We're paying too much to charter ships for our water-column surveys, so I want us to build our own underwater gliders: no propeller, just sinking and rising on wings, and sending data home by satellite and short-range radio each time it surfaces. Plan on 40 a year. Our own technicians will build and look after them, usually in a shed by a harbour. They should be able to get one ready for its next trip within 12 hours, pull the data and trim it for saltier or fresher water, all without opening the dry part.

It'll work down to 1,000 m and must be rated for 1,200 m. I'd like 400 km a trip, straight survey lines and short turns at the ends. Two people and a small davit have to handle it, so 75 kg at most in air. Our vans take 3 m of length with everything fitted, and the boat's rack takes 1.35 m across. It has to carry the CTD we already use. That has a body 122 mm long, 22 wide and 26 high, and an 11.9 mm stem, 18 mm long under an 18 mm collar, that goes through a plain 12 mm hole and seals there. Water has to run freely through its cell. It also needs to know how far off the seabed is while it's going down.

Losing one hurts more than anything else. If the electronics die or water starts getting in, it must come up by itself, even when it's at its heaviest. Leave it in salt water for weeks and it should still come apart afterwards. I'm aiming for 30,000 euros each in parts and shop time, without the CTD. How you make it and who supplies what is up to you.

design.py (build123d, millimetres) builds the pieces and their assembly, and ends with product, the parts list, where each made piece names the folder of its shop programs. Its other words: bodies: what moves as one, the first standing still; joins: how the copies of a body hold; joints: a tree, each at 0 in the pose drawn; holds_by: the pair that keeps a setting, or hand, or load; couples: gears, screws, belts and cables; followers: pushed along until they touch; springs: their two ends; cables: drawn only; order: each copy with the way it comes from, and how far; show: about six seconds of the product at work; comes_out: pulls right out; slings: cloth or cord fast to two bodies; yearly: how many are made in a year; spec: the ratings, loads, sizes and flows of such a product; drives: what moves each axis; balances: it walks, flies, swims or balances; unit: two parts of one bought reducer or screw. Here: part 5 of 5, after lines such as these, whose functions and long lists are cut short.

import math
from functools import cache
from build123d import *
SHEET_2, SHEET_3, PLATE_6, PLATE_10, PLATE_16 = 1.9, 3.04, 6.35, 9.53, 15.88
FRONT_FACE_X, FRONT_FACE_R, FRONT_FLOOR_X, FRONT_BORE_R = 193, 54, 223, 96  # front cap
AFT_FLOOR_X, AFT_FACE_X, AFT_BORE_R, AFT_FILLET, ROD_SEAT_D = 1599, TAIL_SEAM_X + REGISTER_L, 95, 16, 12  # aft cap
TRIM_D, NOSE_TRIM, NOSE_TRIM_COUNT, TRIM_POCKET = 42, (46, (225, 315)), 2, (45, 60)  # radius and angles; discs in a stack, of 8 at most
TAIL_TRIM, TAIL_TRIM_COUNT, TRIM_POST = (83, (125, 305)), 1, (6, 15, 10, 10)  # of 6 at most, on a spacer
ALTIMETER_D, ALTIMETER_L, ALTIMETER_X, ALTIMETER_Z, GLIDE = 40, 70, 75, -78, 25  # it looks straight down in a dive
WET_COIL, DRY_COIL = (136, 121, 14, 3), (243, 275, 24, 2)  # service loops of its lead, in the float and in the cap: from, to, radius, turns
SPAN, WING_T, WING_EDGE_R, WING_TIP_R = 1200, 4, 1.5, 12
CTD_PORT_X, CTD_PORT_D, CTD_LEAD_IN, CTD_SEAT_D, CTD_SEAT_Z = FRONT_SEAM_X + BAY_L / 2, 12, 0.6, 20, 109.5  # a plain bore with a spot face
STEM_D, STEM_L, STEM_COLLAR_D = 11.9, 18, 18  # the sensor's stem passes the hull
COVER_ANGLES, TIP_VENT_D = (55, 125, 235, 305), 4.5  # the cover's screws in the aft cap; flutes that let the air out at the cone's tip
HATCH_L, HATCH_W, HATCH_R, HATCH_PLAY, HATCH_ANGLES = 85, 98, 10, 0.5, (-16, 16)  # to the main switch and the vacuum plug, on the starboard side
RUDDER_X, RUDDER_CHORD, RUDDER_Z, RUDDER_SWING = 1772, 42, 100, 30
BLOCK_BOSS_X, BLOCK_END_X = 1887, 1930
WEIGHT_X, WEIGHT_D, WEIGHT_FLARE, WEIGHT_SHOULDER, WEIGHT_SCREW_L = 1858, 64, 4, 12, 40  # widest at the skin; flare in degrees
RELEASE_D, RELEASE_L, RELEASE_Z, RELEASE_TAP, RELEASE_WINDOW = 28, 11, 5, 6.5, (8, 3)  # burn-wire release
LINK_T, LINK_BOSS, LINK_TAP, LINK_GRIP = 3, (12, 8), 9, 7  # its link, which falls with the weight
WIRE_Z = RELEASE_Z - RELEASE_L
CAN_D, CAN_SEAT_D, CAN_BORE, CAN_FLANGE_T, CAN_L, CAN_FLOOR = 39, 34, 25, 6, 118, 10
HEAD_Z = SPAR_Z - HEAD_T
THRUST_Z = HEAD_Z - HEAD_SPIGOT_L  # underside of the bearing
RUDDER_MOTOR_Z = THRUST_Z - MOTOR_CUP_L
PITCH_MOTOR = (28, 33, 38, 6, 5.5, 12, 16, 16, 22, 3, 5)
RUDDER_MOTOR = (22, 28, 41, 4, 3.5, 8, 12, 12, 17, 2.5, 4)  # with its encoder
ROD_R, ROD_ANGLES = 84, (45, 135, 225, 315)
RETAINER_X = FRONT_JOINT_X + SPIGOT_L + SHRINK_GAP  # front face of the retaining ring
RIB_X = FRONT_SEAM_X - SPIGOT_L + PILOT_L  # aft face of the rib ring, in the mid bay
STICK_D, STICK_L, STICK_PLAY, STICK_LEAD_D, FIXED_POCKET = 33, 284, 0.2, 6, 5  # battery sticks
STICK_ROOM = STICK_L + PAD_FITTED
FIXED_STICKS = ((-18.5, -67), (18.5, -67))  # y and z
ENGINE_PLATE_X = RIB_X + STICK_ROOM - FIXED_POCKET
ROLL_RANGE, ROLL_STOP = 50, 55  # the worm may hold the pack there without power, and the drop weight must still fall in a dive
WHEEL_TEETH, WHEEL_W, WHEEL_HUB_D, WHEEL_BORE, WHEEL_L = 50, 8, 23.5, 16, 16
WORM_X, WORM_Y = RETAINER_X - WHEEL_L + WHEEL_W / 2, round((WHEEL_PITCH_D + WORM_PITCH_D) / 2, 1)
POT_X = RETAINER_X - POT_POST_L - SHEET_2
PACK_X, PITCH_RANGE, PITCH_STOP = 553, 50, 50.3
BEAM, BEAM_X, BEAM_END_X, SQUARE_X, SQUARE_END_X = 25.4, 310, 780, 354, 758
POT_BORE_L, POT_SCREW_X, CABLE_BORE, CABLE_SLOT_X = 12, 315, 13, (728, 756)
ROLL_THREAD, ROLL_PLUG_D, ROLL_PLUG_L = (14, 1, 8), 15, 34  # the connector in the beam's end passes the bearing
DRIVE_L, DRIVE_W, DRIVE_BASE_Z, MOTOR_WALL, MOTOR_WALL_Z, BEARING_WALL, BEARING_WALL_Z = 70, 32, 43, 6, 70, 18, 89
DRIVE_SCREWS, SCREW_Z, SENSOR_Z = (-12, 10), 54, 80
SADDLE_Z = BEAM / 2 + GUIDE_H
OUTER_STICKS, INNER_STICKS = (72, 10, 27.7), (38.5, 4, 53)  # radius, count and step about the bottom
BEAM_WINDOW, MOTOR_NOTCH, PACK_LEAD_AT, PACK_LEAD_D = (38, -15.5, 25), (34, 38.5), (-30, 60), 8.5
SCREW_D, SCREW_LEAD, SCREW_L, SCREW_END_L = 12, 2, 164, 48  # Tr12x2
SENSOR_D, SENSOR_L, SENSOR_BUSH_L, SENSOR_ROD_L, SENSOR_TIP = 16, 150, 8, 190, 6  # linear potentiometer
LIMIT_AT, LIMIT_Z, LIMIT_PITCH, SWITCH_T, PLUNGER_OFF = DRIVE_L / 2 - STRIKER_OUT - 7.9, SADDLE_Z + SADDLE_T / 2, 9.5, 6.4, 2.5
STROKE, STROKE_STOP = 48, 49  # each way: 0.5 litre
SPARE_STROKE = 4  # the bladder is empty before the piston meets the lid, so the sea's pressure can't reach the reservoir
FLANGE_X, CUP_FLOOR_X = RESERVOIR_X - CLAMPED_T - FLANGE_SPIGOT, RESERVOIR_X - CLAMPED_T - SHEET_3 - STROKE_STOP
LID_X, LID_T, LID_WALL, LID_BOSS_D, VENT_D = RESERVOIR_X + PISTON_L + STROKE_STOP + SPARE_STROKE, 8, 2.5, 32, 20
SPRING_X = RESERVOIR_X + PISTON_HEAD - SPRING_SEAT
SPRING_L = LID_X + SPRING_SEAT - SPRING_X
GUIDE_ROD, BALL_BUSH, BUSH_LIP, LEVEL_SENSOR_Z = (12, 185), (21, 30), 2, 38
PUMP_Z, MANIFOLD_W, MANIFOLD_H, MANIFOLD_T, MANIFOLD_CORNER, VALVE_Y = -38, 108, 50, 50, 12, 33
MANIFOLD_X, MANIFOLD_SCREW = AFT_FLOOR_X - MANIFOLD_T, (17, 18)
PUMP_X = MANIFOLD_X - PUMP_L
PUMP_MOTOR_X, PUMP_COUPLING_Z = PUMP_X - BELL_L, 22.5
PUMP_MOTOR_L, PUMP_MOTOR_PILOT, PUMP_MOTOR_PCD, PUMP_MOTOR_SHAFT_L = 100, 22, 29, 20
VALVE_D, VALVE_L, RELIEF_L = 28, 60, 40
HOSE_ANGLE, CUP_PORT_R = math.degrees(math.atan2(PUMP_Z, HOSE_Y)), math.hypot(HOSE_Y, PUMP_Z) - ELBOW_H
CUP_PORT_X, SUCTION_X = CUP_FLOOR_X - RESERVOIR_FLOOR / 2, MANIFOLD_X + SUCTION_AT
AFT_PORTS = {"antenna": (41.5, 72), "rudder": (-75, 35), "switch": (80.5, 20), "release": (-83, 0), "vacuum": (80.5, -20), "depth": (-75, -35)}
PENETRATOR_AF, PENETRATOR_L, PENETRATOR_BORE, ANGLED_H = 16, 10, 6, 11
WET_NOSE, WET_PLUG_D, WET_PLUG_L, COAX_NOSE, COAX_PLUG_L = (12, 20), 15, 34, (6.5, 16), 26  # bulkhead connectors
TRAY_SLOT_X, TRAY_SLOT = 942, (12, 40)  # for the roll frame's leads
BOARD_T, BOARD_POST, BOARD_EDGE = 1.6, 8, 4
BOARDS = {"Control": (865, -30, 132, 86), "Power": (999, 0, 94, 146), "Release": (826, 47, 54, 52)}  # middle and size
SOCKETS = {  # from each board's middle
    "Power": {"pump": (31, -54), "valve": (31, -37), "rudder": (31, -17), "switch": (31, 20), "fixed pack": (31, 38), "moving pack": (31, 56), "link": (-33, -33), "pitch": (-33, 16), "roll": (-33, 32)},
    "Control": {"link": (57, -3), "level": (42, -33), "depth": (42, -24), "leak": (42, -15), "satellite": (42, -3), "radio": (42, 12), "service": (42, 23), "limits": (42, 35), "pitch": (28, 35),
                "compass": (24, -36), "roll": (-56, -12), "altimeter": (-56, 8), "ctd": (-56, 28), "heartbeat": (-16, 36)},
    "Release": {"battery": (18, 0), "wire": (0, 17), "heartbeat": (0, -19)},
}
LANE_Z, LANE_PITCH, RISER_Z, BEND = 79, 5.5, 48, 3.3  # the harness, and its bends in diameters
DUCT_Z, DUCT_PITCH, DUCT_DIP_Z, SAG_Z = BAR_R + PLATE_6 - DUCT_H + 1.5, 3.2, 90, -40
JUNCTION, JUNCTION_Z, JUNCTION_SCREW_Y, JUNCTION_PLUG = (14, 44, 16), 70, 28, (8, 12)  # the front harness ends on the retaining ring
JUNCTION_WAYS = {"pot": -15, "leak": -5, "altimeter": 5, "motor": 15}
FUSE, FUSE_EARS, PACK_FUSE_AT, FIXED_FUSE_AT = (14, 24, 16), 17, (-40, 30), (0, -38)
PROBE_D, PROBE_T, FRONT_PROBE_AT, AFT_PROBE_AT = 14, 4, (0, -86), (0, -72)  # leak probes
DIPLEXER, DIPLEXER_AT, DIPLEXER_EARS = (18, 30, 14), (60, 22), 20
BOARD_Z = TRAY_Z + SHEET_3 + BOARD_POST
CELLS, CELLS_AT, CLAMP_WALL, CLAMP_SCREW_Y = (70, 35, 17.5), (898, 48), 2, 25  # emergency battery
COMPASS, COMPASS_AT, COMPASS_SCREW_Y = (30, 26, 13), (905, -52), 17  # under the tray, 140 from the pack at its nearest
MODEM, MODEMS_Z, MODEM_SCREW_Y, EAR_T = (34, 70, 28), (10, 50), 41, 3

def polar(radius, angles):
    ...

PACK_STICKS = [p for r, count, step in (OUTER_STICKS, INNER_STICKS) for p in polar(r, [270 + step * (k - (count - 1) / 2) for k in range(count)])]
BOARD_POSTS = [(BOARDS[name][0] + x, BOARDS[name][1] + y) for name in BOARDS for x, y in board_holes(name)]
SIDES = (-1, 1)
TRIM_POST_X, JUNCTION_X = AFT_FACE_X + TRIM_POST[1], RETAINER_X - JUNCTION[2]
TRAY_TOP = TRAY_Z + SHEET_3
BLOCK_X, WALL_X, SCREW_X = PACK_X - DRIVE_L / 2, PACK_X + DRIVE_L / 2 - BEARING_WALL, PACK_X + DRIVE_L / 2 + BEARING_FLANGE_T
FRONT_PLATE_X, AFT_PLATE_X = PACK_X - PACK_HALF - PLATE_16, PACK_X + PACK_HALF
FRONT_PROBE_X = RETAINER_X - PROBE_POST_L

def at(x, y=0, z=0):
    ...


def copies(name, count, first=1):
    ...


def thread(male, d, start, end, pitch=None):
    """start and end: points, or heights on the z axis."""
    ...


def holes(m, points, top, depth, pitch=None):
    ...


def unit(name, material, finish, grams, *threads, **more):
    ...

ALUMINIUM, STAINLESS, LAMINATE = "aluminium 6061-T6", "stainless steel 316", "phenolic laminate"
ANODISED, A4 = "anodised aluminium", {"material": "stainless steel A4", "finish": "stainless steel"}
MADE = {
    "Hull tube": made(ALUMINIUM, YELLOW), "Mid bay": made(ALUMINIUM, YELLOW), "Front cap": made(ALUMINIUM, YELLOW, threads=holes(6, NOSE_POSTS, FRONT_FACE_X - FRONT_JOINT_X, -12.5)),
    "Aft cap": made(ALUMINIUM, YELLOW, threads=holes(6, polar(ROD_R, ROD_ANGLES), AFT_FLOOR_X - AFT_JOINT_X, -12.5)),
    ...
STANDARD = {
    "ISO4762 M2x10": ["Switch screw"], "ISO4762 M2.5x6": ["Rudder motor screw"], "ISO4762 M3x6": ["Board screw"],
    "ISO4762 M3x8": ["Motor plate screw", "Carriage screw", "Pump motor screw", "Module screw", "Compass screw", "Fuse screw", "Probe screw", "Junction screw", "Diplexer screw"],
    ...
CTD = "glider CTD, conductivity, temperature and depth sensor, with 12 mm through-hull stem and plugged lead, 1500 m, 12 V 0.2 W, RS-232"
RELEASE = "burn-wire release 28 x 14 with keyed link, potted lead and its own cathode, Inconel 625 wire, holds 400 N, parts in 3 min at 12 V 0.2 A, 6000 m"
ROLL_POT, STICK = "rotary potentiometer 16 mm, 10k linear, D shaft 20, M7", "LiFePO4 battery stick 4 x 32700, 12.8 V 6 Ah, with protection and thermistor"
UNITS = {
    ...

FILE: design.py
    "Antenna": unit("satellite, GPS and radio antenna, potted in a glass-fibre tube 14 x 740, with blind-mate foot", "glass-epoxy", "#8c8a80 plastic", 130),
    "CTD sensor": unit(CTD, "titanium", "#26262a plastic", 260), "CTD guard": unit(CTD, STAINLESS, "stainless steel", 90),
    "Release": unit(RELEASE, "acetal (POM)", "black plastic", 12, *holes(4, [(0, 0)], RELEASE_L, RELEASE_TAP)),
    "Release link": unit(RELEASE, "acetal (POM)", "black plastic", 5, thread(False, 5, -LINK_T - LINK_BOSS[1], LINK_TAP - LINK_T - LINK_BOSS[1])),
    "Stock seal": unit("spring-loaded PTFE rotary lip seal 6 x 12 x 3.6, 316 spring, 200 bar", "PTFE", "black plastic", 0.6),
    "Back-up ring": unit("solid PTFE back-up ring 6 x 8.4 x 1.4", "PTFE", "white plastic", 0.08),
    "Bonding ring": unit("conductive O-ring 200 x 2, silicone filled with silvered aluminium, 0.01 ohm cm", "silicone", "grey rubber", 4),
    "Cross pin": unit("coiled spring pin ISO 8750 2.5 x 12, stainless", "stainless steel 302", "stainless steel", 0.3),
    "Stick pad": unit("self-adhesive silicone foam pad 32 x 3", "foam", "grey rubber", 0.7),
    "Pack battery": unit(STICK, "cells in heat-shrink sleeve", "blue plastic", 635), "Fixed battery": unit(STICK, "cells in heat-shrink sleeve", "blue plastic", 635),
    "Emergency battery": unit("primary lithium battery 12 V, 1.5 Ah, four CR123A cells with PTC in a sleeve, with leads", "cells in heat-shrink sleeve", "blue plastic", 72),
    "Compass": unit("tilt-compensated compass module, 5 V 0.1 W", "ABS", "black plastic", 18),
    "Modem": unit("satellite modem with GPS, or radio modem, 5 V 2.5 W", "aluminium", "aluminium", 110),
}

FIXED_PADS, PACK_PADS = copies("Stick pad", len(FIXED_STICKS)), copies("Stick pad", len(PACK_STICKS), len(FIXED_STICKS) + 1)

BODIES = {
    "hull": ["Aft cap-1"],
    "roll frame": ["Beam-1", *copies("Beam bearing inner", 2), "Worm wheel-1", "Key-1", "Circlip-1", "Stop pin-1", "Roll pot shaft-1", "Pot screw-1", "Drive block-1", *copies("Drive screw", 2),
                   "Pitch motor-1", *copies("Pitch motor screw", 4), *copies("Screw bearing", 2), "Pitch pot-1", *copies("Limit switch", 2), *copies("Switch screw", 4),
                   *copies("Guide rail", 2), *copies("Guide screw", 8), "Roll socket-1", "Roll plug-1"],
    "worm": ["Worm-1", "Worm screw-1", *copies("Worm bearing inner", 2), "Roll motor shaft-1"],
    "pack": ["Pack front plate-1", "Pack aft plate-1", *copies("Pack rod", 4), *copies("Pack screw", 4), *copies("Pack battery", len(PACK_STICKS)), *copies("Saddle", 2), *copies("Saddle screw", 4),
             *copies("Carriage", 2), *copies("Carriage screw", 8), "Lead nut-1", *copies("Nut screw", 4), "Pitch pot rod-1", *copies("Striker", 2), *copies("Striker nut", 2), *PACK_PADS,
             "Fuse holder-1", *copies("Fuse screw", 2)],
    "lead screw": ["Lead screw-1", "Bearing nut-1", *copies("Screw bearing inner", 2), "Coupling-1", *copies("Coupling screw", 2), "Pitch motor shaft-1"],
    "piston": ["Piston-1", "Diaphragm retainer-1", "Piston screw-1", "Piston seal-1", "Piston seal lip-1", "Guide rod-1", "Level pot rod-1"],
    "pump rotor": ["Pump motor shaft-1", "Coupling-2", *copies("Coupling screw", 2, 3), "Pump shaft-1"],
    "rudder": ["Rudder stock-1", "Stock screw-1", "Stock bearing inner-1", "Rudder motor shaft-1", "Rudder blade-1", "Rudder tip-1", "Link pin-1", "Cross pin-1"],
    "front plunger": ["Switch plunger-1"], "aft plunger": ["Switch plunger-2"],
    "drop weight": ["Drop weight-1", "Weight screw-1", "Release link-1"],
}

# Set screws, studs and the screws of the drives go in with thread-locking compound; steel screws in the sea, with insulating paste,
# but for those of the anodes, which go dry into bare threads.
AFT, FORE, STARBOARD, PORT, ABOVE, BELOW = [1, 0, 0], [-1, 0, 0], [0, 1, 0], [0, -1, 0], [0, 0, 1], [0, 0, -1]
BEAM_WAY = [-math.sin(math.radians(GLIDE)), 0, -math.cos(math.radians(GLIDE))]  # where the altimeter looks


def put(names, way=None, travel=40, **more):
    return {"put": [names] if isinstance(names, str) else names, **({"from": way, "travel": travel} if way else {}), **more}


def group(name, steps, way, travel):
    """Built aside, then put in."""
    return [{"group": name, "steps": steps}, put(f"@{name}", way, travel)]


def seal(name, k=1):
    return [f"{name}-{k}", f"{name} lip-{k}"]


def sealed(name, k, *parts):
    """A cartridge gets its two O-rings, and is screwed into the manifold."""
    return group(name, [put(list(parts)), put(f"Head O-ring-{k}", AFT), put(f"Nose O-ring-{k}", AFT)], FORE, 40)


def stack(first, count, way):
    """Trim weights onto two screws' places, a pair at a time."""
    return [put(copies("Trim weight", 2, first + 2 * k), way) for k in range(count)]


def bearing(name, k=1):
    return [f"{name}-{k}", f"{name} inner-{k}"]


def outward(angle):
    return [0, *polar(1, [angle])[0]]


ENGINE_STEPS = [
    put("Aft cap-1"), put("Hull O-ring-7", FORE), put("Hull O-ring-8", FORE), put("Bonding ring-4", FORE), put(copies("Port O-ring", len(AFT_PORTS)), AFT),
    put([*copies("Wet socket", 2), "Coax socket-1", "Vacuum plug-1", "Depth gauge-1", "Main switch socket-1", "Port screen-1"], AFT),
    put("Bladder-1", AFT), put("Bladder ring-1", AFT, 110), put(copies("Bladder screw", 8), AFT), put(["Anode-1", *copies("Trim post", 2)], AFT), put("Anode screw-1", AFT),
    put([*copies("Modem", 2), "Diplexer-1", "Leak probe-1"], FORE, 70), put([*copies("Modem screw", 4), *copies("Diplexer screw", 2), "Probe screw-1"], FORE, 70),
    *group("manifold", [put("Manifold-1"), put("Check valve-1", FORE), put(seal("Bleed seal"), STARBOARD), put(["Bleed plug-1", "Elbow-2"], STARBOARD), put("Manifold O-ring-1", AFT)], FORE, 80),
    put(copies("Manifold screw", 4), FORE, 80), *sealed("solenoid valve", 1, "Solenoid valve-1"), *sealed("relief valve", 2, "Relief valve-1"), *sealed("pump", 3, "Pump-1", "Pump shaft-1"),
    *group("pump drive", [put("Bell housing-1"), put(["Pump motor-1", "Pump motor shaft-1"], FORE), put(copies("Pump motor screw", 4), AFT, 50), put("Coupling-2", AFT)], FORE, 40),
    put(copies("Bell screw", 4), FORE), put(copies("Coupling screw", 2, 3), ABOVE), put(copies("Aft rod", 4), FORE, 80), put(copies("Aft rod", 4, 5), FORE),
    put("Hose-2", FORE), put("Filter-1", FORE), put("Hose-1", FORE),
    *group("reservoir", [
        put("Reservoir lid-1"), put("Ball bush-1", AFT), put("Bush clip-1", AFT), put("Reservoir spring-1", FORE, 120),
        *group("piston", [put("Piston-1"), put("Guide rod-1", AFT, 60), put("Diaphragm-1", FORE), put("Diaphragm retainer-1", FORE), put(seal("Piston seal"), FORE), put("Piston screw-1", FORE)], FORE, 200),
        put(["Level pot-1", "Level pot rod-1"], AFT, 140), put("Reservoir cup-1", FORE), put(copies("Lid screw", 8), AFT), put("Elbow-1", outward(HOSE_ANGLE)), put(copies("Reservoir post", 4), FORE),
        *group("engine plate", [put("Engine plate-1"), put("Fuse holder-2", AFT), put(copies("Fuse screw", 2, 3), AFT)], FORE, 40), put(copies("Post screw", 4), FORE)], FORE, 380),
    put(seal("Bleed seal", 2), FORE), put("Bleed plug-2", FORE),  # after the oil has been filled in under vacuum
]
# Every lead to the boards is plugged in while the tray is bare, but for the CTD's: it comes with the mid bay, and its socket lies just inside the mouth.
# The front harness is laid into the rings' notches and the upper bar; the roll plug is drawn forward through the bearing to meet the beam.
CTD_STEPS = [
    put("CTD plate-1"), put(["CTD sensor-1", "CTD guard-1"], ABOVE), put("Stem O-ring-1", BELOW), put("Stem O-ring-2", BELOW),
    *group("front mount", [put("CTD front mount-1"), put(copies("Mount insert", 2), BELOW)], FORE, 40), put(copies("Mount screw", 2), BELOW), put("CTD aft mount-1", AFT, 70),
]
BAY_STEPS = [
    *group("tray", [put("Tray-1"), put("Compass-1", BELOW), put(copies("Compass screw", 2), BELOW)], FORE, 40), put(copies("Tray screw", 2), FORE),
    put([*copies("Board post", len(BOARD_POSTS)), "Emergency battery-1"], ABOVE), put("Battery clamp-1", ABOVE), put(copies("Module screw", 2), ABOVE),
    put(["Control board-1", "Power board-1", "Release board-1"], ABOVE, 20), put(copies("Board screw", len(BOARD_POSTS)), ABOVE, 20),
    put(copies("Mid rod", 4), FORE, 320), put(copies("Fixed battery", len(FIXED_STICKS)), FORE, 300), put("Hull tube-2", FORE, 810),
    *group("mid bay", [
        put("Mid bay-1"), put("Hull O-ring-3", FORE), put("Hull O-ring-4", FORE), put("Bonding ring-2", FORE), put("Hull O-ring-5", AFT), put("Hull O-ring-6", AFT), put("Bonding ring-3", AFT),
        *group("CTD", CTD_STEPS, ABOVE, 40), put([*copies("CTD plate screw", 2), *copies("CTD foot screw", 4)], ABOVE)], FORE, 340),
    *group("rib ring", [put("Rib ring-1"), put([*bearing("Beam bearing", 2), "Clocking pin-1", *FIXED_PADS], AFT), put(copies("Front bar", 3), FORE), put(copies("Bar screw", 6), AFT)], FORE, 40),
    put(copies("Rib screw", 4), FORE),
]
PACK_STEPS = [
    put("Beam-1"), put("Roll socket-1", AFT), put("Drive block-1", ABOVE), put(copies("Drive screw", 2), ABOVE, 60), put(copies("Guide rail", 2), ABOVE), put(copies("Guide screw", 8), ABOVE),
    put("Carriage-1", FORE, 110), put("Carriage-2", AFT, 110), put(copies("Saddle", 2), ABOVE), put(copies("Carriage screw", 8), ABOVE), put(bearing("Screw bearing", 1), path=[[-10, 0, 0], [0, 0, 60]]), put(bearing("Screw bearing", 2), AFT),
    put(["Pitch motor-1", "Pitch motor shaft-1"], FORE), put(copies("Pitch motor screw", 4), path=[[22, 0, 0], [0, 0, 60]]), put("Coupling-1", path=[[10, 0, 0], [0, 0, 60]]),
    put("Bearing nut-1", ABOVE, 60), put(["Lead screw-1", "Lead nut-1"], AFT, 60), put(copies("Coupling screw", 2), ABOVE),
    put(["Pitch pot-1", "Pitch pot rod-1"], FORE, 160), put([*copies("Limit switch", 2), *copies("Switch plunger", 2)], STARBOARD), put(copies("Switch screw", 4), STARBOARD),
    *[step for k, way in ((1, AFT), (2, FORE)) for step in group(f"striker {k}", [put(f"Striker-{k}"), put(f"Striker nut-{k}", [-v for v in way], 15)], way, 15)],
    put("Pack front plate-1", FORE, 130), put(copies("Saddle screw", 2), FORE), put([*copies("Pack rod", 4), *PACK_PADS], AFT), put(copies("Pack battery", len(PACK_STICKS)), AFT),
    put("Pack aft plate-1", AFT, 120), put([*copies("Saddle screw", 2, 3), *copies("Pack screw", 4), *copies("Nut screw", 4), "Fuse holder-1"], AFT), put([*copies("Fuse screw", 2), "Roll plug-1"], AFT),
]
ROLL_STEPS = [
    *group("pack", PACK_STEPS, FORE, 480),
    *group("retaining ring", [put("Retaining ring-1"), put(bearing("Beam bearing", 1), FORE), *[put(f"Slide pad-{k}", outward(angle), 15) for k, angle in enumerate(ROD_ANGLES, 1)]], FORE, 60),
    put([*copies("Bar screw", 6, 7), "Junction-1"], FORE), put(copies("Junction screw", 2), FORE),
    put("Key-1", ABOVE), put("Bearing cap-1", FORE), put(copies("Bearing cap screw", 3), FORE),
    *group("wheel", [put("Worm wheel-1"), put("Stop pin-1", AFT)], FORE, 40), put("Circlip-1", FORE),
    *group("worm drive", [
        put("Worm bracket-1"), put(bearing("Worm bearing", 1), BELOW, 50), put("Worm-1", BELOW, 50), put(bearing("Worm bearing", 2), BELOW),
        *group("roll motor", [put("Motor plate-1"), put(["Roll motor-1", "Roll motor shaft-1"], BELOW), put(copies("Roll motor screw", 4), ABOVE)], BELOW, 20),
        put(copies("Motor plate screw", 2), BELOW), put("Worm screw-1", AFT)], STARBOARD, 60),
    put([*copies("Bracket screw", 2), *copies("Pot post", 2)], FORE),
    *group("roll pot", [put("Pot plate-1"), put(["Roll pot-1", "Roll pot shaft-1"], FORE), put("Roll pot nut-1", AFT)], FORE, 40), put(copies("Pot plate screw", 2), FORE), put("Pot screw-1", PORT),
    put(["Probe post-1", *copies("Draw post", 2), *copies("Junction plug", len(JUNCTION_WAYS))], FORE), put("Leak probe-2", FORE), put("Probe screw-2", FORE), put("Hull tube-1", FORE, 600),
    *group("front cap", [put("Front cap-1"), put("Hull O-ring-1", AFT), put("Hull O-ring-2", AFT), put("Bonding ring-1", AFT), put("Port O-ring-8", FORE), put(["Wet socket-3", "Anode-2"], FORE), put("Anode screw-2", FORE)], FORE, 130),
    *[step for k in (1, 2) for step in group(f"draw bolt {k}", [put(f"Draw bolt-{k}"), put(f"Draw O-ring-{2 * k - 1}", AFT, 60), put(f"Draw O-ring-{2 * k}", AFT, 60)], FORE, 50)],
]
RUDDER_STEPS = [
    put("Motor cup-1"), put("Cup pin-1", ABOVE), put(["Rudder motor-1", "Rudder motor shaft-1"], BELOW), put(copies("Rudder motor screw", 4), ABOVE),
    *group("stock", [put("Rudder stock-1"), put(bearing("Stock bearing"), BELOW)], ABOVE, 40), put("Stock screw-1", AFT), *group("head", [put("Rudder head-1"), put("Can O-ring-1", BELOW)], ABOVE, 90),
    *[put(name, ABOVE, 70) for name in ("Back-up ring-1", "Stock O-ring-1", "Gland bush-1", "Stock seal-1")],
    put("Rudder can-1", BELOW, 120), put("Port O-ring-7", BELOW), put("Angled penetrator-1", BELOW),
]
TAIL_STEPS = [
    *group("upper spar", [put("Spar-1"), put("Fin-1", ABOVE), put(copies("Fin screw", 3), BELOW), *group("rudder drive", RUDDER_STEPS, BELOW, 80), put(copies("Can screw", 4), BELOW)], AFT, 120),
    *group("lower spar", [put("Spar-2"), put("Lower fin-1", BELOW), put(copies("Fin screw", 3, 4), ABOVE)], BELOW, 60), put(copies("Spar screw", 4), AFT),
    put("Tail block-1", AFT), put(copies("Tail screw", 4), AFT), put("Antenna jack-1", AFT), put("Jack screw-1", STARBOARD), put("Antenna socket-1", AFT, 130), put("Socket screw-1", ABOVE),
    put(["Release-1", "Release link-1"], BELOW), put("Release screw-1", ABOVE),
    put([*copies("Wet plug", 2), "Coax plug-1"], AFT, 20), *stack(2 * NOSE_TRIM_COUNT + 1, TAIL_TRIM_COUNT, AFT), put(copies("Tail trim screw", 2), AFT),
    put("Tail float-1", STARBOARD), put("Tail float-2", PORT), put(copies("Float washer", 2), STARBOARD, 60), put(copies("Float washer", 2, 3), PORT, 60),
    put(copies("Float screw", 2), STARBOARD, 60), put(copies("Float screw", 2, 3), PORT, 60),
    *group("blade", [put("Rudder blade-1"), put("Link pin-1", ABOVE), put("Rudder tip-1", ABOVE)], ABOVE, 200), put("Cross pin-1", PORT),
    put("Strap-1", STARBOARD), put("Strap-2", PORT), put(copies("Strap bolt", 2), PORT), put(copies("Strap nut", 2), STARBOARD),
    *group("tail cover", [put("Tail cover-1"), put("Tail cone-1", AFT)], AFT, 390), *[put(f"Cover screw-{k}", outward(angle), 20) for k, angle in enumerate(COVER_ANGLES, 1)],
    put("Antenna-1", AFT, 60), put("Antenna screw-1", BELOW),
]
OUTSIDE_STEPS = [
    *stack(1, NOSE_TRIM_COUNT, FORE), put([*copies("Trim screw", 2), *copies("Nose post", 2), "Wet plug-3"], FORE),
    *group("nose float", [put("Nose float-1"), put("Altimeter-1", BEAM_WAY, 90)], FORE, 200), *group("nose", [put("Nose-1"), put(copies("Nose cup", 2), FORE)], FORE, 230), put(copies("Nose screw", 2), FORE),
    put("Wing rail-1", STARBOARD), put("Wing rail-2", PORT), put(copies("Rail screw", 6), STARBOARD), put(copies("Rail screw", 6, 7), PORT),
    put("Wing-1", STARBOARD), put("Wing-2", PORT), put(copies("Wing screw", 4), ABOVE),
    put("Drop weight-1", BELOW, 80), put("Weight screw-1", BELOW, 60), put("Shorting plug-1", path=[[15, 0, 0], [0, 60, 0]]),
    put("Hatch lid-1", STARBOARD), *[put(f"Hatch screw-{k}", outward(angle), 20) for k, angle in enumerate(HATCH_ANGLES, 1)],
]


def cable(d, *way, finish="black rubber"):
    """way: its corners, each on the body that was named last. They are rounded to the least bend."""
    body, points, through = "hull", [], []
    for step in way:
        if isinstance(step, str):
            body = step
        else:
            points.append((body, Vector(at(*step))))
    legs = [(b - a).normalized() for (_, a), (_, b) in zip(points, points[1:])]
    for (body, point), into, out in zip(points, legs[:1] + legs, legs + legs[-1:]):
        cut = BEND * d * math.tan(math.acos(min(into.dot(out), 1)) / 2)
        for place, heading in ((point - into * cut, into), (point + out * cut, out))[:1 + (cut > 0.1)]:
            through.append([body, [round(v, 2) for v in place], [round(v, 3) for v in heading]])
    return {"d": d, "finish": finish, "through": through}


def plug(board, name, rise=RISER_Z):
    """From a socket straight up."""
    x, y = (middle + offset for middle, offset in zip(BOARDS[board], SOCKETS[board][name]))
    return [(x, y, BOARD_Z + BOARD_T), (x, y, rise)]


def run_aft(board, name, lane, end):
    """From a socket into a lane along the upper wall, through the engine plate's notch, to a station."""
    return [*plug(board, name), (ENGINE_PLATE_X - 5 if board == "Power" else 960, lane * LANE_PITCH, LANE_Z), (end, lane * LANE_PITCH, LANE_Z)]


def run_forward(lane):
    """Through the rib ring's notch, along the upper bar's groove, outside the pack's sweep, and down into the junction block."""
    y, x, corner = lane * DUCT_PITCH, RETAINER_X - JUNCTION[2] / 2, RETAINER_X + PLATE_10 / 2
    return [(RIB_X + 20, y, DUCT_DIP_Z), (RIB_X - 8, y, DUCT_DIP_Z), (RIB_X - 23, y, DUCT_Z), (corner, y, DUCT_Z), (x, y, DUCT_Z + x - corner), (x, y, JUNCTION_Z + JUNCTION[0] / 2)]


def from_junction(name, x):
    """From a plug on the junction block forward to a station."""
    return [(JUNCTION_X - JUNCTION_PLUG[1], JUNCTION_WAYS[name], JUNCTION_Z), (x, JUNCTION_WAYS[name], JUNCTION_Z)]


def to_roll_plug(d, board, name, lane, y, z, **more):
    """Down through the tray's slot to the beam's end. It twists in the loop under the tray, which also lets the plug be drawn forward."""
    end = BEAM_END_X + ROLL_PLUG_L
    return cable(d, *plug(board, name), (TRAY_SLOT_X, lane, RISER_Z), (TRAY_SLOT_X, lane, SAG_Z), (end + 55, lane, SAG_Z), (end + 20, y, z), "roll frame", (end, y, z), **more)


def through_beam(y, z):
    """From the socket through the beam's hollow journal, and out of the slot along the beam's port side."""
    return ["roll frame", (BEAM_END_X - ROLL_THREAD[2], y, z), (CABLE_SLOT_X[1] - 3, y, z), (CABLE_SLOT_X[0] + 8, BEAM_SIDE + y, z)]


def aft_port(name, x, rise=0):
    return x, AFT_PORTS[name][0], AFT_PORTS[name][1] + rise


def coil(start, end, radius, turns, angle):
    """A service loop, wound about the hull's axis between two stations."""
    count = 8 * turns
    return [(start + (end - start) * k / count, y, z) for k, (y, z) in enumerate(polar(radius, [angle + 45 * k for k in range(count + 1)]))]


def jumpers(body, sticks, end, face):
    """From each stick's leads, through its end plate, to the next stick."""
    return [cable(2, body, (end, *a), (face + 8, *a), (face + 8, *b), (end, *b), finish="red rubber") for a, b in zip(sticks, sticks[1:])]


PACK_CHAIN = PACK_STICKS[OUTER_STICKS[1]:] + PACK_STICKS[OUTER_STICKS[1] - 1::-1]
PACK_END_X, FIXED_END_X, BEAM_SIDE = PACK_X + STICK_ROOM / 2, ENGINE_PLATE_X + FIXED_POCKET, -BEAM / 2 - 2.8
PITCH_TERMINALS_X, MODEM_X, INLET_X = BLOCK_X - sum(PITCH_MOTOR[1:3]) - 6, AFT_FLOOR_X - MODEM[2], AFT_FACE_X - PENETRATOR_L
SWITCH_Y, SWITCH_TAB = DRIVE_W / 2 + SWITCH_T / 2, LIMIT_AT - 9.3
CAN_PORT_Z, PLUG_X, DIPLEXER_X = HEAD_Z - CAN_L, AFT_FACE_X + WET_PLUG_L, AFT_FLOOR_X - DIPLEXER[2]
PACK_LOOP_X, FIXED_LOOP_X = AFT_PLATE_X + PLATE_16 + 8, ENGINE_PLATE_X + PLATE_10 + 10
ALTIMETER_BACK = [a - ALTIMETER_L * b for a, b in zip((ALTIMETER_X, 0, ALTIMETER_Z), BEAM_WAY)]

# Supply. 25.6 V, 48 Ah: seven strings of two sticks in the moving pack and one fixed string, each stick with its own protection and
#   thermistor. Each pack has a 10 A fuse at its terminal, and passes a blocking diode, the shorting plug (the main switch: it cuts
#   all drives) and the power board's 10 A fuse.
#   Charging, 29.6 V, 5 A: the deck cable takes the shorting plug's place, and reaches both packs through a fuse and two diodes of
#     their own ("switch"). Its other two poles are the RS-232 line for missions and the log ("service").
#   25.6 V, 7 A at most: pump motor 4.5 A (power board Q1, "pump"), solenoid valve 0.5 A (Q2, "valve"), and through a DRV8871 each,
#     limited to twice the rated torque: pitch motor 0.53 A ("pitch"), roll motor 0.18 A ("roll", limited to
#     its rated torque alone, so that a stall on the stop can't bend the motor plate), rudder motor 0.24 A ("rudder", with its
#     encoder's four cores: 5 V through a 0.1 A fuse and a diode, and its signals through 10k, so that a flooded can leaves the processor
#     running). The valve is opened at the surface only.
#   12 V, 1 A, from the power board: CTD ("ctd") and altimeter ("altimeter"), each through a load switch, on the control board's RS-232 driver.
#   5 V, 2 A, from the power board over "link": both modems, 0.5 A each, through load switches that are on at the surface only, and
#     0.2 A for processor, card and compass. Roll, pitch and level potentiometers, depth gauge, the barometer that reads the hull's
#     vacuum and the two leak probes ("leak", and a core of "roll") on analogue inputs; the limit switches on two digital inputs.
#   12 V, 1.5 Ah, the emergency battery, through a 1 A fuse: the release board alone; 10 V under load at 2 C. Once armed for a mission,
#     it switches the burn wire on (0.2 A through the sea to the release's own cathode, "wire") when the "heartbeat" stops, as it does on a leak
#     or a lost vacuum. The switch lies in the plus lead, so that the wire is dead until then.
# The altimeter's lead is coiled on both sides of the front cap: float and cap each come 250 off before it is unplugged.
CABLES = [
    *jumpers("pack", PACK_CHAIN, PACK_END_X, AFT_PLATE_X + PLATE_16), *jumpers("hull", FIXED_STICKS, FIXED_END_X, ENGINE_PLATE_X + PLATE_10),
    cable(2, "pack", (PACK_END_X, *PACK_CHAIN[-1]), (PACK_LOOP_X, *PACK_CHAIN[-1]), (PACK_LOOP_X, PACK_FUSE_AT[0] - FUSE[0] / 2, PACK_FUSE_AT[1]), finish="red rubber"),
    cable(2, "pack", (PACK_LOOP_X, PACK_FUSE_AT[0] + 4, PACK_FUSE_AT[1] + FUSE[1] / 2), (PACK_LOOP_X, *PACK_LEAD_AT), (AFT_PLATE_X - 20, *PACK_LEAD_AT), finish="red rubber"),
    cable(4, *through_beam(0, 3.8), (PACK_X + 20, BEAM_SIDE, 3.8), (PACK_X + 15, -21, 46), (PACK_X - 85, -23, 44),
          "pack", (PACK_X - 85, -24, 72), (AFT_PLATE_X - 60, *PACK_LEAD_AT), (AFT_PLATE_X - 20, *PACK_LEAD_AT), finish="red rubber"),
    to_roll_plug(4, "Power", "moving pack", 12, 0, 3.8, finish="red rubber"), to_roll_plug(3, "Power", "pitch", 5, 3, -1),
    to_roll_plug(2.5, "Control", "pitch", -2, 0, -3), to_roll_plug(1.5, "Control", "limits", -8, -3.5, -1),
    cable(2, (FIXED_END_X, *FIXED_STICKS[-1]), (FIXED_LOOP_X, *FIXED_STICKS[-1]), (FIXED_LOOP_X, 6, FIXED_FUSE_AT[1] - FUSE[0] / 2), finish="red rubber"),
    cable(4, *run_aft("Power", "fixed pack", 5, FIXED_LOOP_X), (FIXED_LOOP_X, 5 * LANE_PITCH, -5), (FIXED_LOOP_X, 6, FIXED_FUSE_AT[1] + FUSE[0] / 2), finish="red rubber"),
    cable(5.5, *run_aft("Power", "switch", 3, 1535), aft_port("switch", 1535, -1.3), aft_port("switch", INLET_X, -1.3), finish="red rubber"),
    cable(2.5, *run_aft("Control", "service", 2, 1544), aft_port("switch", 1544, 2.8), aft_port("switch", INLET_X, 2.8)),
    cable(5, *run_aft("Power", "pump", -4, PUMP_MOTOR_X - PUMP_MOTOR_L - 18), (PUMP_MOTOR_X - PUMP_MOTOR_L - 18, -12, PUMP_Z), (PUMP_MOTOR_X - PUMP_MOTOR_L, -12, PUMP_Z)),
    cable(3, *run_aft("Power", "valve", 4, MANIFOLD_X - 35), (MANIFOLD_X - 35, VALVE_Y, 0), (MANIFOLD_X - 35, VALVE_Y, PUMP_Z + VALVE_D / 2)),
    cable(2, *run_aft("Control", "leak", -6, 1300), (1300, -6 * LANE_PITCH, -74), (1330, -5, -74), (AFT_FLOOR_X - PROBE_T, -5, -74)),
    cable(4, *run_aft("Power", "rudder", -2, 1522), aft_port("rudder", 1522), aft_port("rudder", INLET_X)),
    cable(4, aft_port("rudder", PLUG_X), aft_port("rudder", 1674), (1676, -70, -15), (1678, -42, -52), (1682, 0, CAN_PORT_Z - ANGLED_H), (RUDDER_X - 14, 0, CAN_PORT_Z - ANGLED_H)),
    cable(4, (RUDDER_X, 0, CAN_PORT_Z + PENETRATOR_L), (RUDDER_X, 0, RUDDER_MOTOR_Z - sum(RUDDER_MOTOR[1:3]) - 2)),
    *[cable(3, *plug(board, name), *run_forward(lane)) for board, name, lane in (("Power", "roll", 1), ("Control", "altimeter", 0), ("Control", "roll", -1))],
    cable(3, *from_junction("motor", 303), (303, 70, 35), (303, 70, -30), (303, WORM_Y, -80), (WORM_X - 7.5, WORM_Y, -80)),
    cable(3, *through_beam(0, 0), (PACK_X + 3, BEAM_SIDE, 0), (PACK_X - 8, -18.5, 14), (PACK_X - 18, -19, 66), (BLOCK_X - 12, -13, 76),
          (PITCH_TERMINALS_X - 14, -13, 76), (PITCH_TERMINALS_X - 14, -9.2, SCREW_Z), (PITCH_TERMINALS_X, -9.2, SCREW_Z)),
    cable(2.5, *through_beam(0, -3), (PACK_X + 8, BEAM_SIDE, -3), (PACK_X + 4, -19, 14), (PACK_X + 4, -21, SENSOR_Z), (PACK_X + 4, -SENSOR_D / 2, SENSOR_Z)),
    cable(1.5, *through_beam(-2.5, -2.8), (PACK_X, BEAM_SIDE - 2.5, -2.8), (PACK_X, -19, 67), (PACK_X, SWITCH_Y, 67), (PACK_X, SWITCH_Y, LIMIT_Z + PLUNGER_OFF + 8),
          (PACK_X + SWITCH_TAB, SWITCH_Y, LIMIT_Z + PLUNGER_OFF + 8)),
    *[cable(1.5, "roll frame", *[(PACK_X + side * SWITCH_TAB, SWITCH_Y, LIMIT_Z + side * PLUNGER_OFF + z) for side in SIDES]) for z in (-8, 8)],
    cable(3, *from_junction("pot", POT_X - 3.5), (POT_X - 3.5, -70, 45), (POT_X - 3.5, -70, 0), (POT_X - 3.5, -17.5, 0)),
    cable(2, *from_junction("leak", 290), (290, -76, 40), (290, -76, -40), (FRONT_PROBE_X - PROBE_T / 2, -22, FRONT_PROBE_AT[1]), (FRONT_PROBE_X - PROBE_T / 2, -PROBE_D / 2, FRONT_PROBE_AT[1])),
    cable(3, (FRONT_FACE_X + PENETRATOR_L, 0, 0), (FRONT_FLOOR_X + 14, 0, 0), *coil(*DRY_COIL, 0), (279, 22, 50), *from_junction("altimeter", 283)[::-1]),
    cable(3, (FRONT_FACE_X - WET_PLUG_L, 0, 0), (153, 0, 0), (145, 10, 7), *coil(*WET_COIL, 90), (112, -11, 9), ALTIMETER_BACK),
    cable(2.5, *plug("Control", "compass", 35), (889, -83, 35), (889, -83, 3), (COMPASS_AT[0] - 9, COMPASS_AT[1] - COMPASS[1] / 2, 3)),
    cable(3, *plug("Control", "ctd"), (835, 50, 62), (885, 50, 62), (CTD_PORT_X, 0, 76), (CTD_PORT_X, 0, CTD_SEAT_Z - STEM_L)),
    cable(3, *run_aft("Control", "level", 0, 1444), (1444, 0, LEVEL_SENSOR_Z), (LID_X + LID_T + SENSOR_L, 0, LEVEL_SENSOR_Z)),
    cable(3, *run_aft("Control", "depth", -5, 1555), (1555, -62, 10), aft_port("depth", 1555), aft_port("depth", INLET_X)),
    *[cable(3, *run_aft("Control", name, lane, MODEM_X - 18), (MODEM_X - 18, lane * LANE_PITCH, z), (MODEM_X, lane * LANE_PITCH, z))
      for name, lane, z in (("radio", -1, MODEMS_Z[0]), ("satellite", 1, MODEMS_Z[1] - 4))],
    *[cable(3, (MODEM_X, 27, z), (MODEM_X - 13, 27, z), (MODEM_X - 13, DIPLEXER_AT[0], DIPLEXER_AT[1] + rise), (DIPLEXER_X, DIPLEXER_AT[0], DIPLEXER_AT[1] + rise)) for z, rise in zip(MODEMS_Z, (-10, 0))],
    cable(3, (DIPLEXER_X, DIPLEXER_AT[0], DIPLEXER_AT[1] + 10), (MODEM_X, DIPLEXER_AT[0], DIPLEXER_AT[1] + 10), aft_port("antenna", MODEM_X), aft_port("antenna", INLET_X)),
    cable(3, aft_port("antenna", AFT_FACE_X + COAX_PLUG_L), aft_port("antenna", 1664), (1676, 16, 63), (1738, 16, 62), (1750, 23, 56), (1763, 26, 42), (1825, 25, 42),
          (BLOCK_BOSS_X - 10, 25, 0), (BLOCK_BOSS_X - 10, 0, 0), (BLOCK_BOSS_X, 0, 0)),
    cable(2, *plug("Control", "link", 40), *plug("Power", "link", 40)[::-1], finish="grey plastic"),
    cable(2, *plug("Control", "heartbeat", 40), *plug("Release", "heartbeat", 40)[::-1]),
    *[cable(1.4, *[(x, y + side, z) for x, y, z in plug("Release", "battery", 38)], (857, CELLS_AT[1] + side, 38), (857, CELLS_AT[1] + side, TRAY_TOP + CELLS[2] / 2),
            (CELLS_AT[0] - CELLS[0] / 2, CELLS_AT[1] + side, TRAY_TOP + CELLS[2] / 2), finish=colour) for side, colour in ((-1, "red rubber"), (1, "black rubber"))],
    cable(3, *plug("Release", "wire", 40), (900, 20, 66), *run_aft("Release", "wire", -3, 1540)[2:], aft_port("release", 1540), aft_port("release", INLET_X)),
    cable(3, aft_port("release", PLUG_X), aft_port("release", 1669), (1669, -58, -40), (1676, -14, -68), (1748, -14, -68), (1762, -25, -47), (1815, -25, 0), (WEIGHT_X, -31, 0), (WEIGHT_X, -RELEASE_D / 2, 0)),
]

product = {
    "name": "Sea-Wing underwater glider",
    "yearly": 40,
    "balances": True,  # it swims; ashore it lies in cradles
    "pieces": {**{name: {"folder": name.lower().replace(" ", "_"), **entry} for name, entry in MADE.items()},
               **{name: {"bought": standard, **(A4 if standard.startswith("ISO") else {})} for standard, names in STANDARD.items() for name in names}, **UNITS},
    "bodies": BODIES,

    "joins": [
        ["Clocking pin-1", "Rib ring-1", "press"], ["Stop pin-1", "Worm wheel-1", "press"], ["Cup pin-1", "Motor cup-1", "press"], ["Cross pin-1", "Rudder stock-1", "press"],
        ["Ball bush-1", "Reservoir lid-1", "press"], ["Beam bearing-2", "Rib ring-1", "press"], ["Worm bearing-1", "Worm bracket-1", "press"], ["Stock bearing inner-1", "Rudder stock-1", "press"],
        ["Port screen-1", "Aft cap-1", "press"], *[[name, "Retaining ring-1", "press"] for name in copies("Slide pad", 4)],
        *[[name, "CTD front mount-1", "press"] for name in copies("Mount insert", 2)],  # knurled inserts, melted in
        ["Link pin-1", "Rudder blade-1", "glue"], ["Link pin-1", "Rudder tip-1", "glue"], ["Altimeter-1", "Nose float-1", "glue"], ["Tail cone-1", "Tail cover-1", "glue"],
        *[[name, "Nose-1", "glue"] for name in copies("Nose cup", 2)],  # epoxy
        *[[name, "Rib ring-1", "glue"] for name in FIXED_PADS],  # self-adhesive
    ],
    "joints": [
        {"name": "roll", "type": "hinge", "on": "hull", "moves": "roll frame", "at": at(RETAINER_X), "axis": AFT, "range": [-ROLL_RANGE, ROLL_RANGE]},
        {"name": "worm", "type": "hinge", "on": "hull", "moves": "worm", "at": at(WORM_X, WORM_Y), "axis": ABOVE},
        {"name": "pitch", "type": "slide", "on": "roll frame", "moves": "pack", "at": at(PACK_X, 0, SADDLE_Z), "axis": AFT, "range": [-PITCH_RANGE, PITCH_RANGE]},
        {"name": "lead screw", "type": "hinge", "on": "roll frame", "moves": "lead screw", "at": at(SCREW_X, 0, SCREW_Z), "axis": AFT},
        {"name": "front limit", "type": "slide", "on": "roll frame", "moves": "front plunger", "at": at(BLOCK_X, SWITCH_Y, LIMIT_Z), "axis": AFT, "range": [0, 1]},
        {"name": "aft limit", "type": "slide", "on": "roll frame", "moves": "aft plunger", "at": at(SCREW_X, SWITCH_Y, LIMIT_Z), "axis": FORE, "range": [0, 1]},
        {"name": "buoyancy", "type": "slide", "on": "hull", "moves": "piston", "at": at(LID_X), "axis": AFT, "range": [-STROKE, STROKE + SPARE_STROKE]},
        {"name": "pump", "type": "hinge", "on": "hull", "moves": "pump rotor", "at": at(PUMP_X, 0, PUMP_Z), "axis": AFT},
        {"name": "rudder", "type": "hinge", "on": "hull", "moves": "rudder", "at": at(RUDDER_X, 0, THRUST_Z), "axis": ABOVE, "range": [-RUDDER_SWING, RUDDER_SWING]},
        {"name": "release", "type": "slide", "on": "hull", "moves": "drop weight", "at": at(WEIGHT_X, 0, WIRE_Z), "axis": BELOW, "range": [0, 85], "comes_out": True,
         "holds_by": ["Release-1", "Release link-1"]},  # the weight falls loosely through its chute
    ],
    "couples": [
        {"follows": "worm", "drive": "roll", "ratio": -WHEEL_TEETH, "between": ["Worm-1", "Worm wheel-1"]},
        {"follows": "lead screw", "drive": "pitch", "ratio": -360 / SCREW_LEAD, "between": ["Lead screw-1", "Lead nut-1"], "unit": True},
    ],
    "followers": [{"joint": f"{end} limit", "between": [f"Switch plunger-{k}", f"Striker-{k}"], "toward": -1} for k, end in ((1, "front"), (2, "aft"))],
    "drives": [
        {"joint": "roll", "by": ["Roll motor-1", "Roll motor shaft-1"], "rated": 5, "peak": 5, "speed": 9},
        {"joint": "pitch", "by": ["Pitch motor-1", "Pitch motor shaft-1"], "rated": 450, "peak": 900, "speed": 2},
        # Oil moves the piston: the pump lets it forward by 0.01 a turn, and with the valve open the hull's vacuum of 0.2 bar draws it aft
        {"joint": "buoyancy", "by": ["Reservoir lid-1", "Piston-1"], "rated": 200, "peak": 300, "speed": 0.3},
        {"joint": "pump", "by": ["Pump motor-1", "Pump motor shaft-1"], "rated": 0.31, "peak": 0.6, "speed": 12000},
        {"joint": "rudder", "by": ["Rudder motor-1", "Rudder motor shaft-1"], "rated": 1, "peak": 2, "speed": 60},
    ],
    "springs": [{"copy": "Reservoir spring-1", "from": ["piston", at(SPRING_X)], "to": ["hull", at(SPRING_X + SPRING_L)]}],
    "slings": [["Diaphragm-1", "hull", "piston"]],  # it rolls between piston and wall
    "cables": CABLES,
    "order": [*ENGINE_STEPS, *BAY_STEPS, *ROLL_STEPS, *TAIL_STEPS, *OUTSIDE_STEPS],
    "show": [
        {"move": {"buoyancy": STROKE, "pitch": -PITCH_RANGE}, "seconds": 1.2},
        {"move": {"roll": ROLL_RANGE, "rudder": RUDDER_SWING}, "seconds": 1.2},
        {"move": {"pump": 1800, "buoyancy": -STROKE, "pitch": PITCH_RANGE, "roll": 0, "rudder": 0}, "seconds": 1.6},
        {"move": {"roll": -ROLL_RANGE, "rudder": -RUDDER_SWING}, "seconds": 1.2},
        {"move": {"buoyancy": 0, "pitch": 0, "roll": 0, "rudder": 0}, "seconds": 1},
    ],
    # The mass is made up by 0.9 kg of oil, the cables, and floats of 0.39 g/cm3
    "spec": {"grams": 65000, "size": [None, SPAN, None], "volts": 25.6, "ip": 68,
             "loads": [{"joint": "roll", "newton_metres": 1.5}, {"joint": "pitch", "newtons": 108}, {"joint": "pump", "newton_metres": 0.24}, {"in": "Manifold-1", "bar": 121}],
             "flows": [{"of": "oil", "bar": 1, "in": at(CUP_FLOOR_X + 20, 30), "out": at(SUCTION_X, VALVE_Y / 2, PUMP_Z), "bore": 4}]},
}
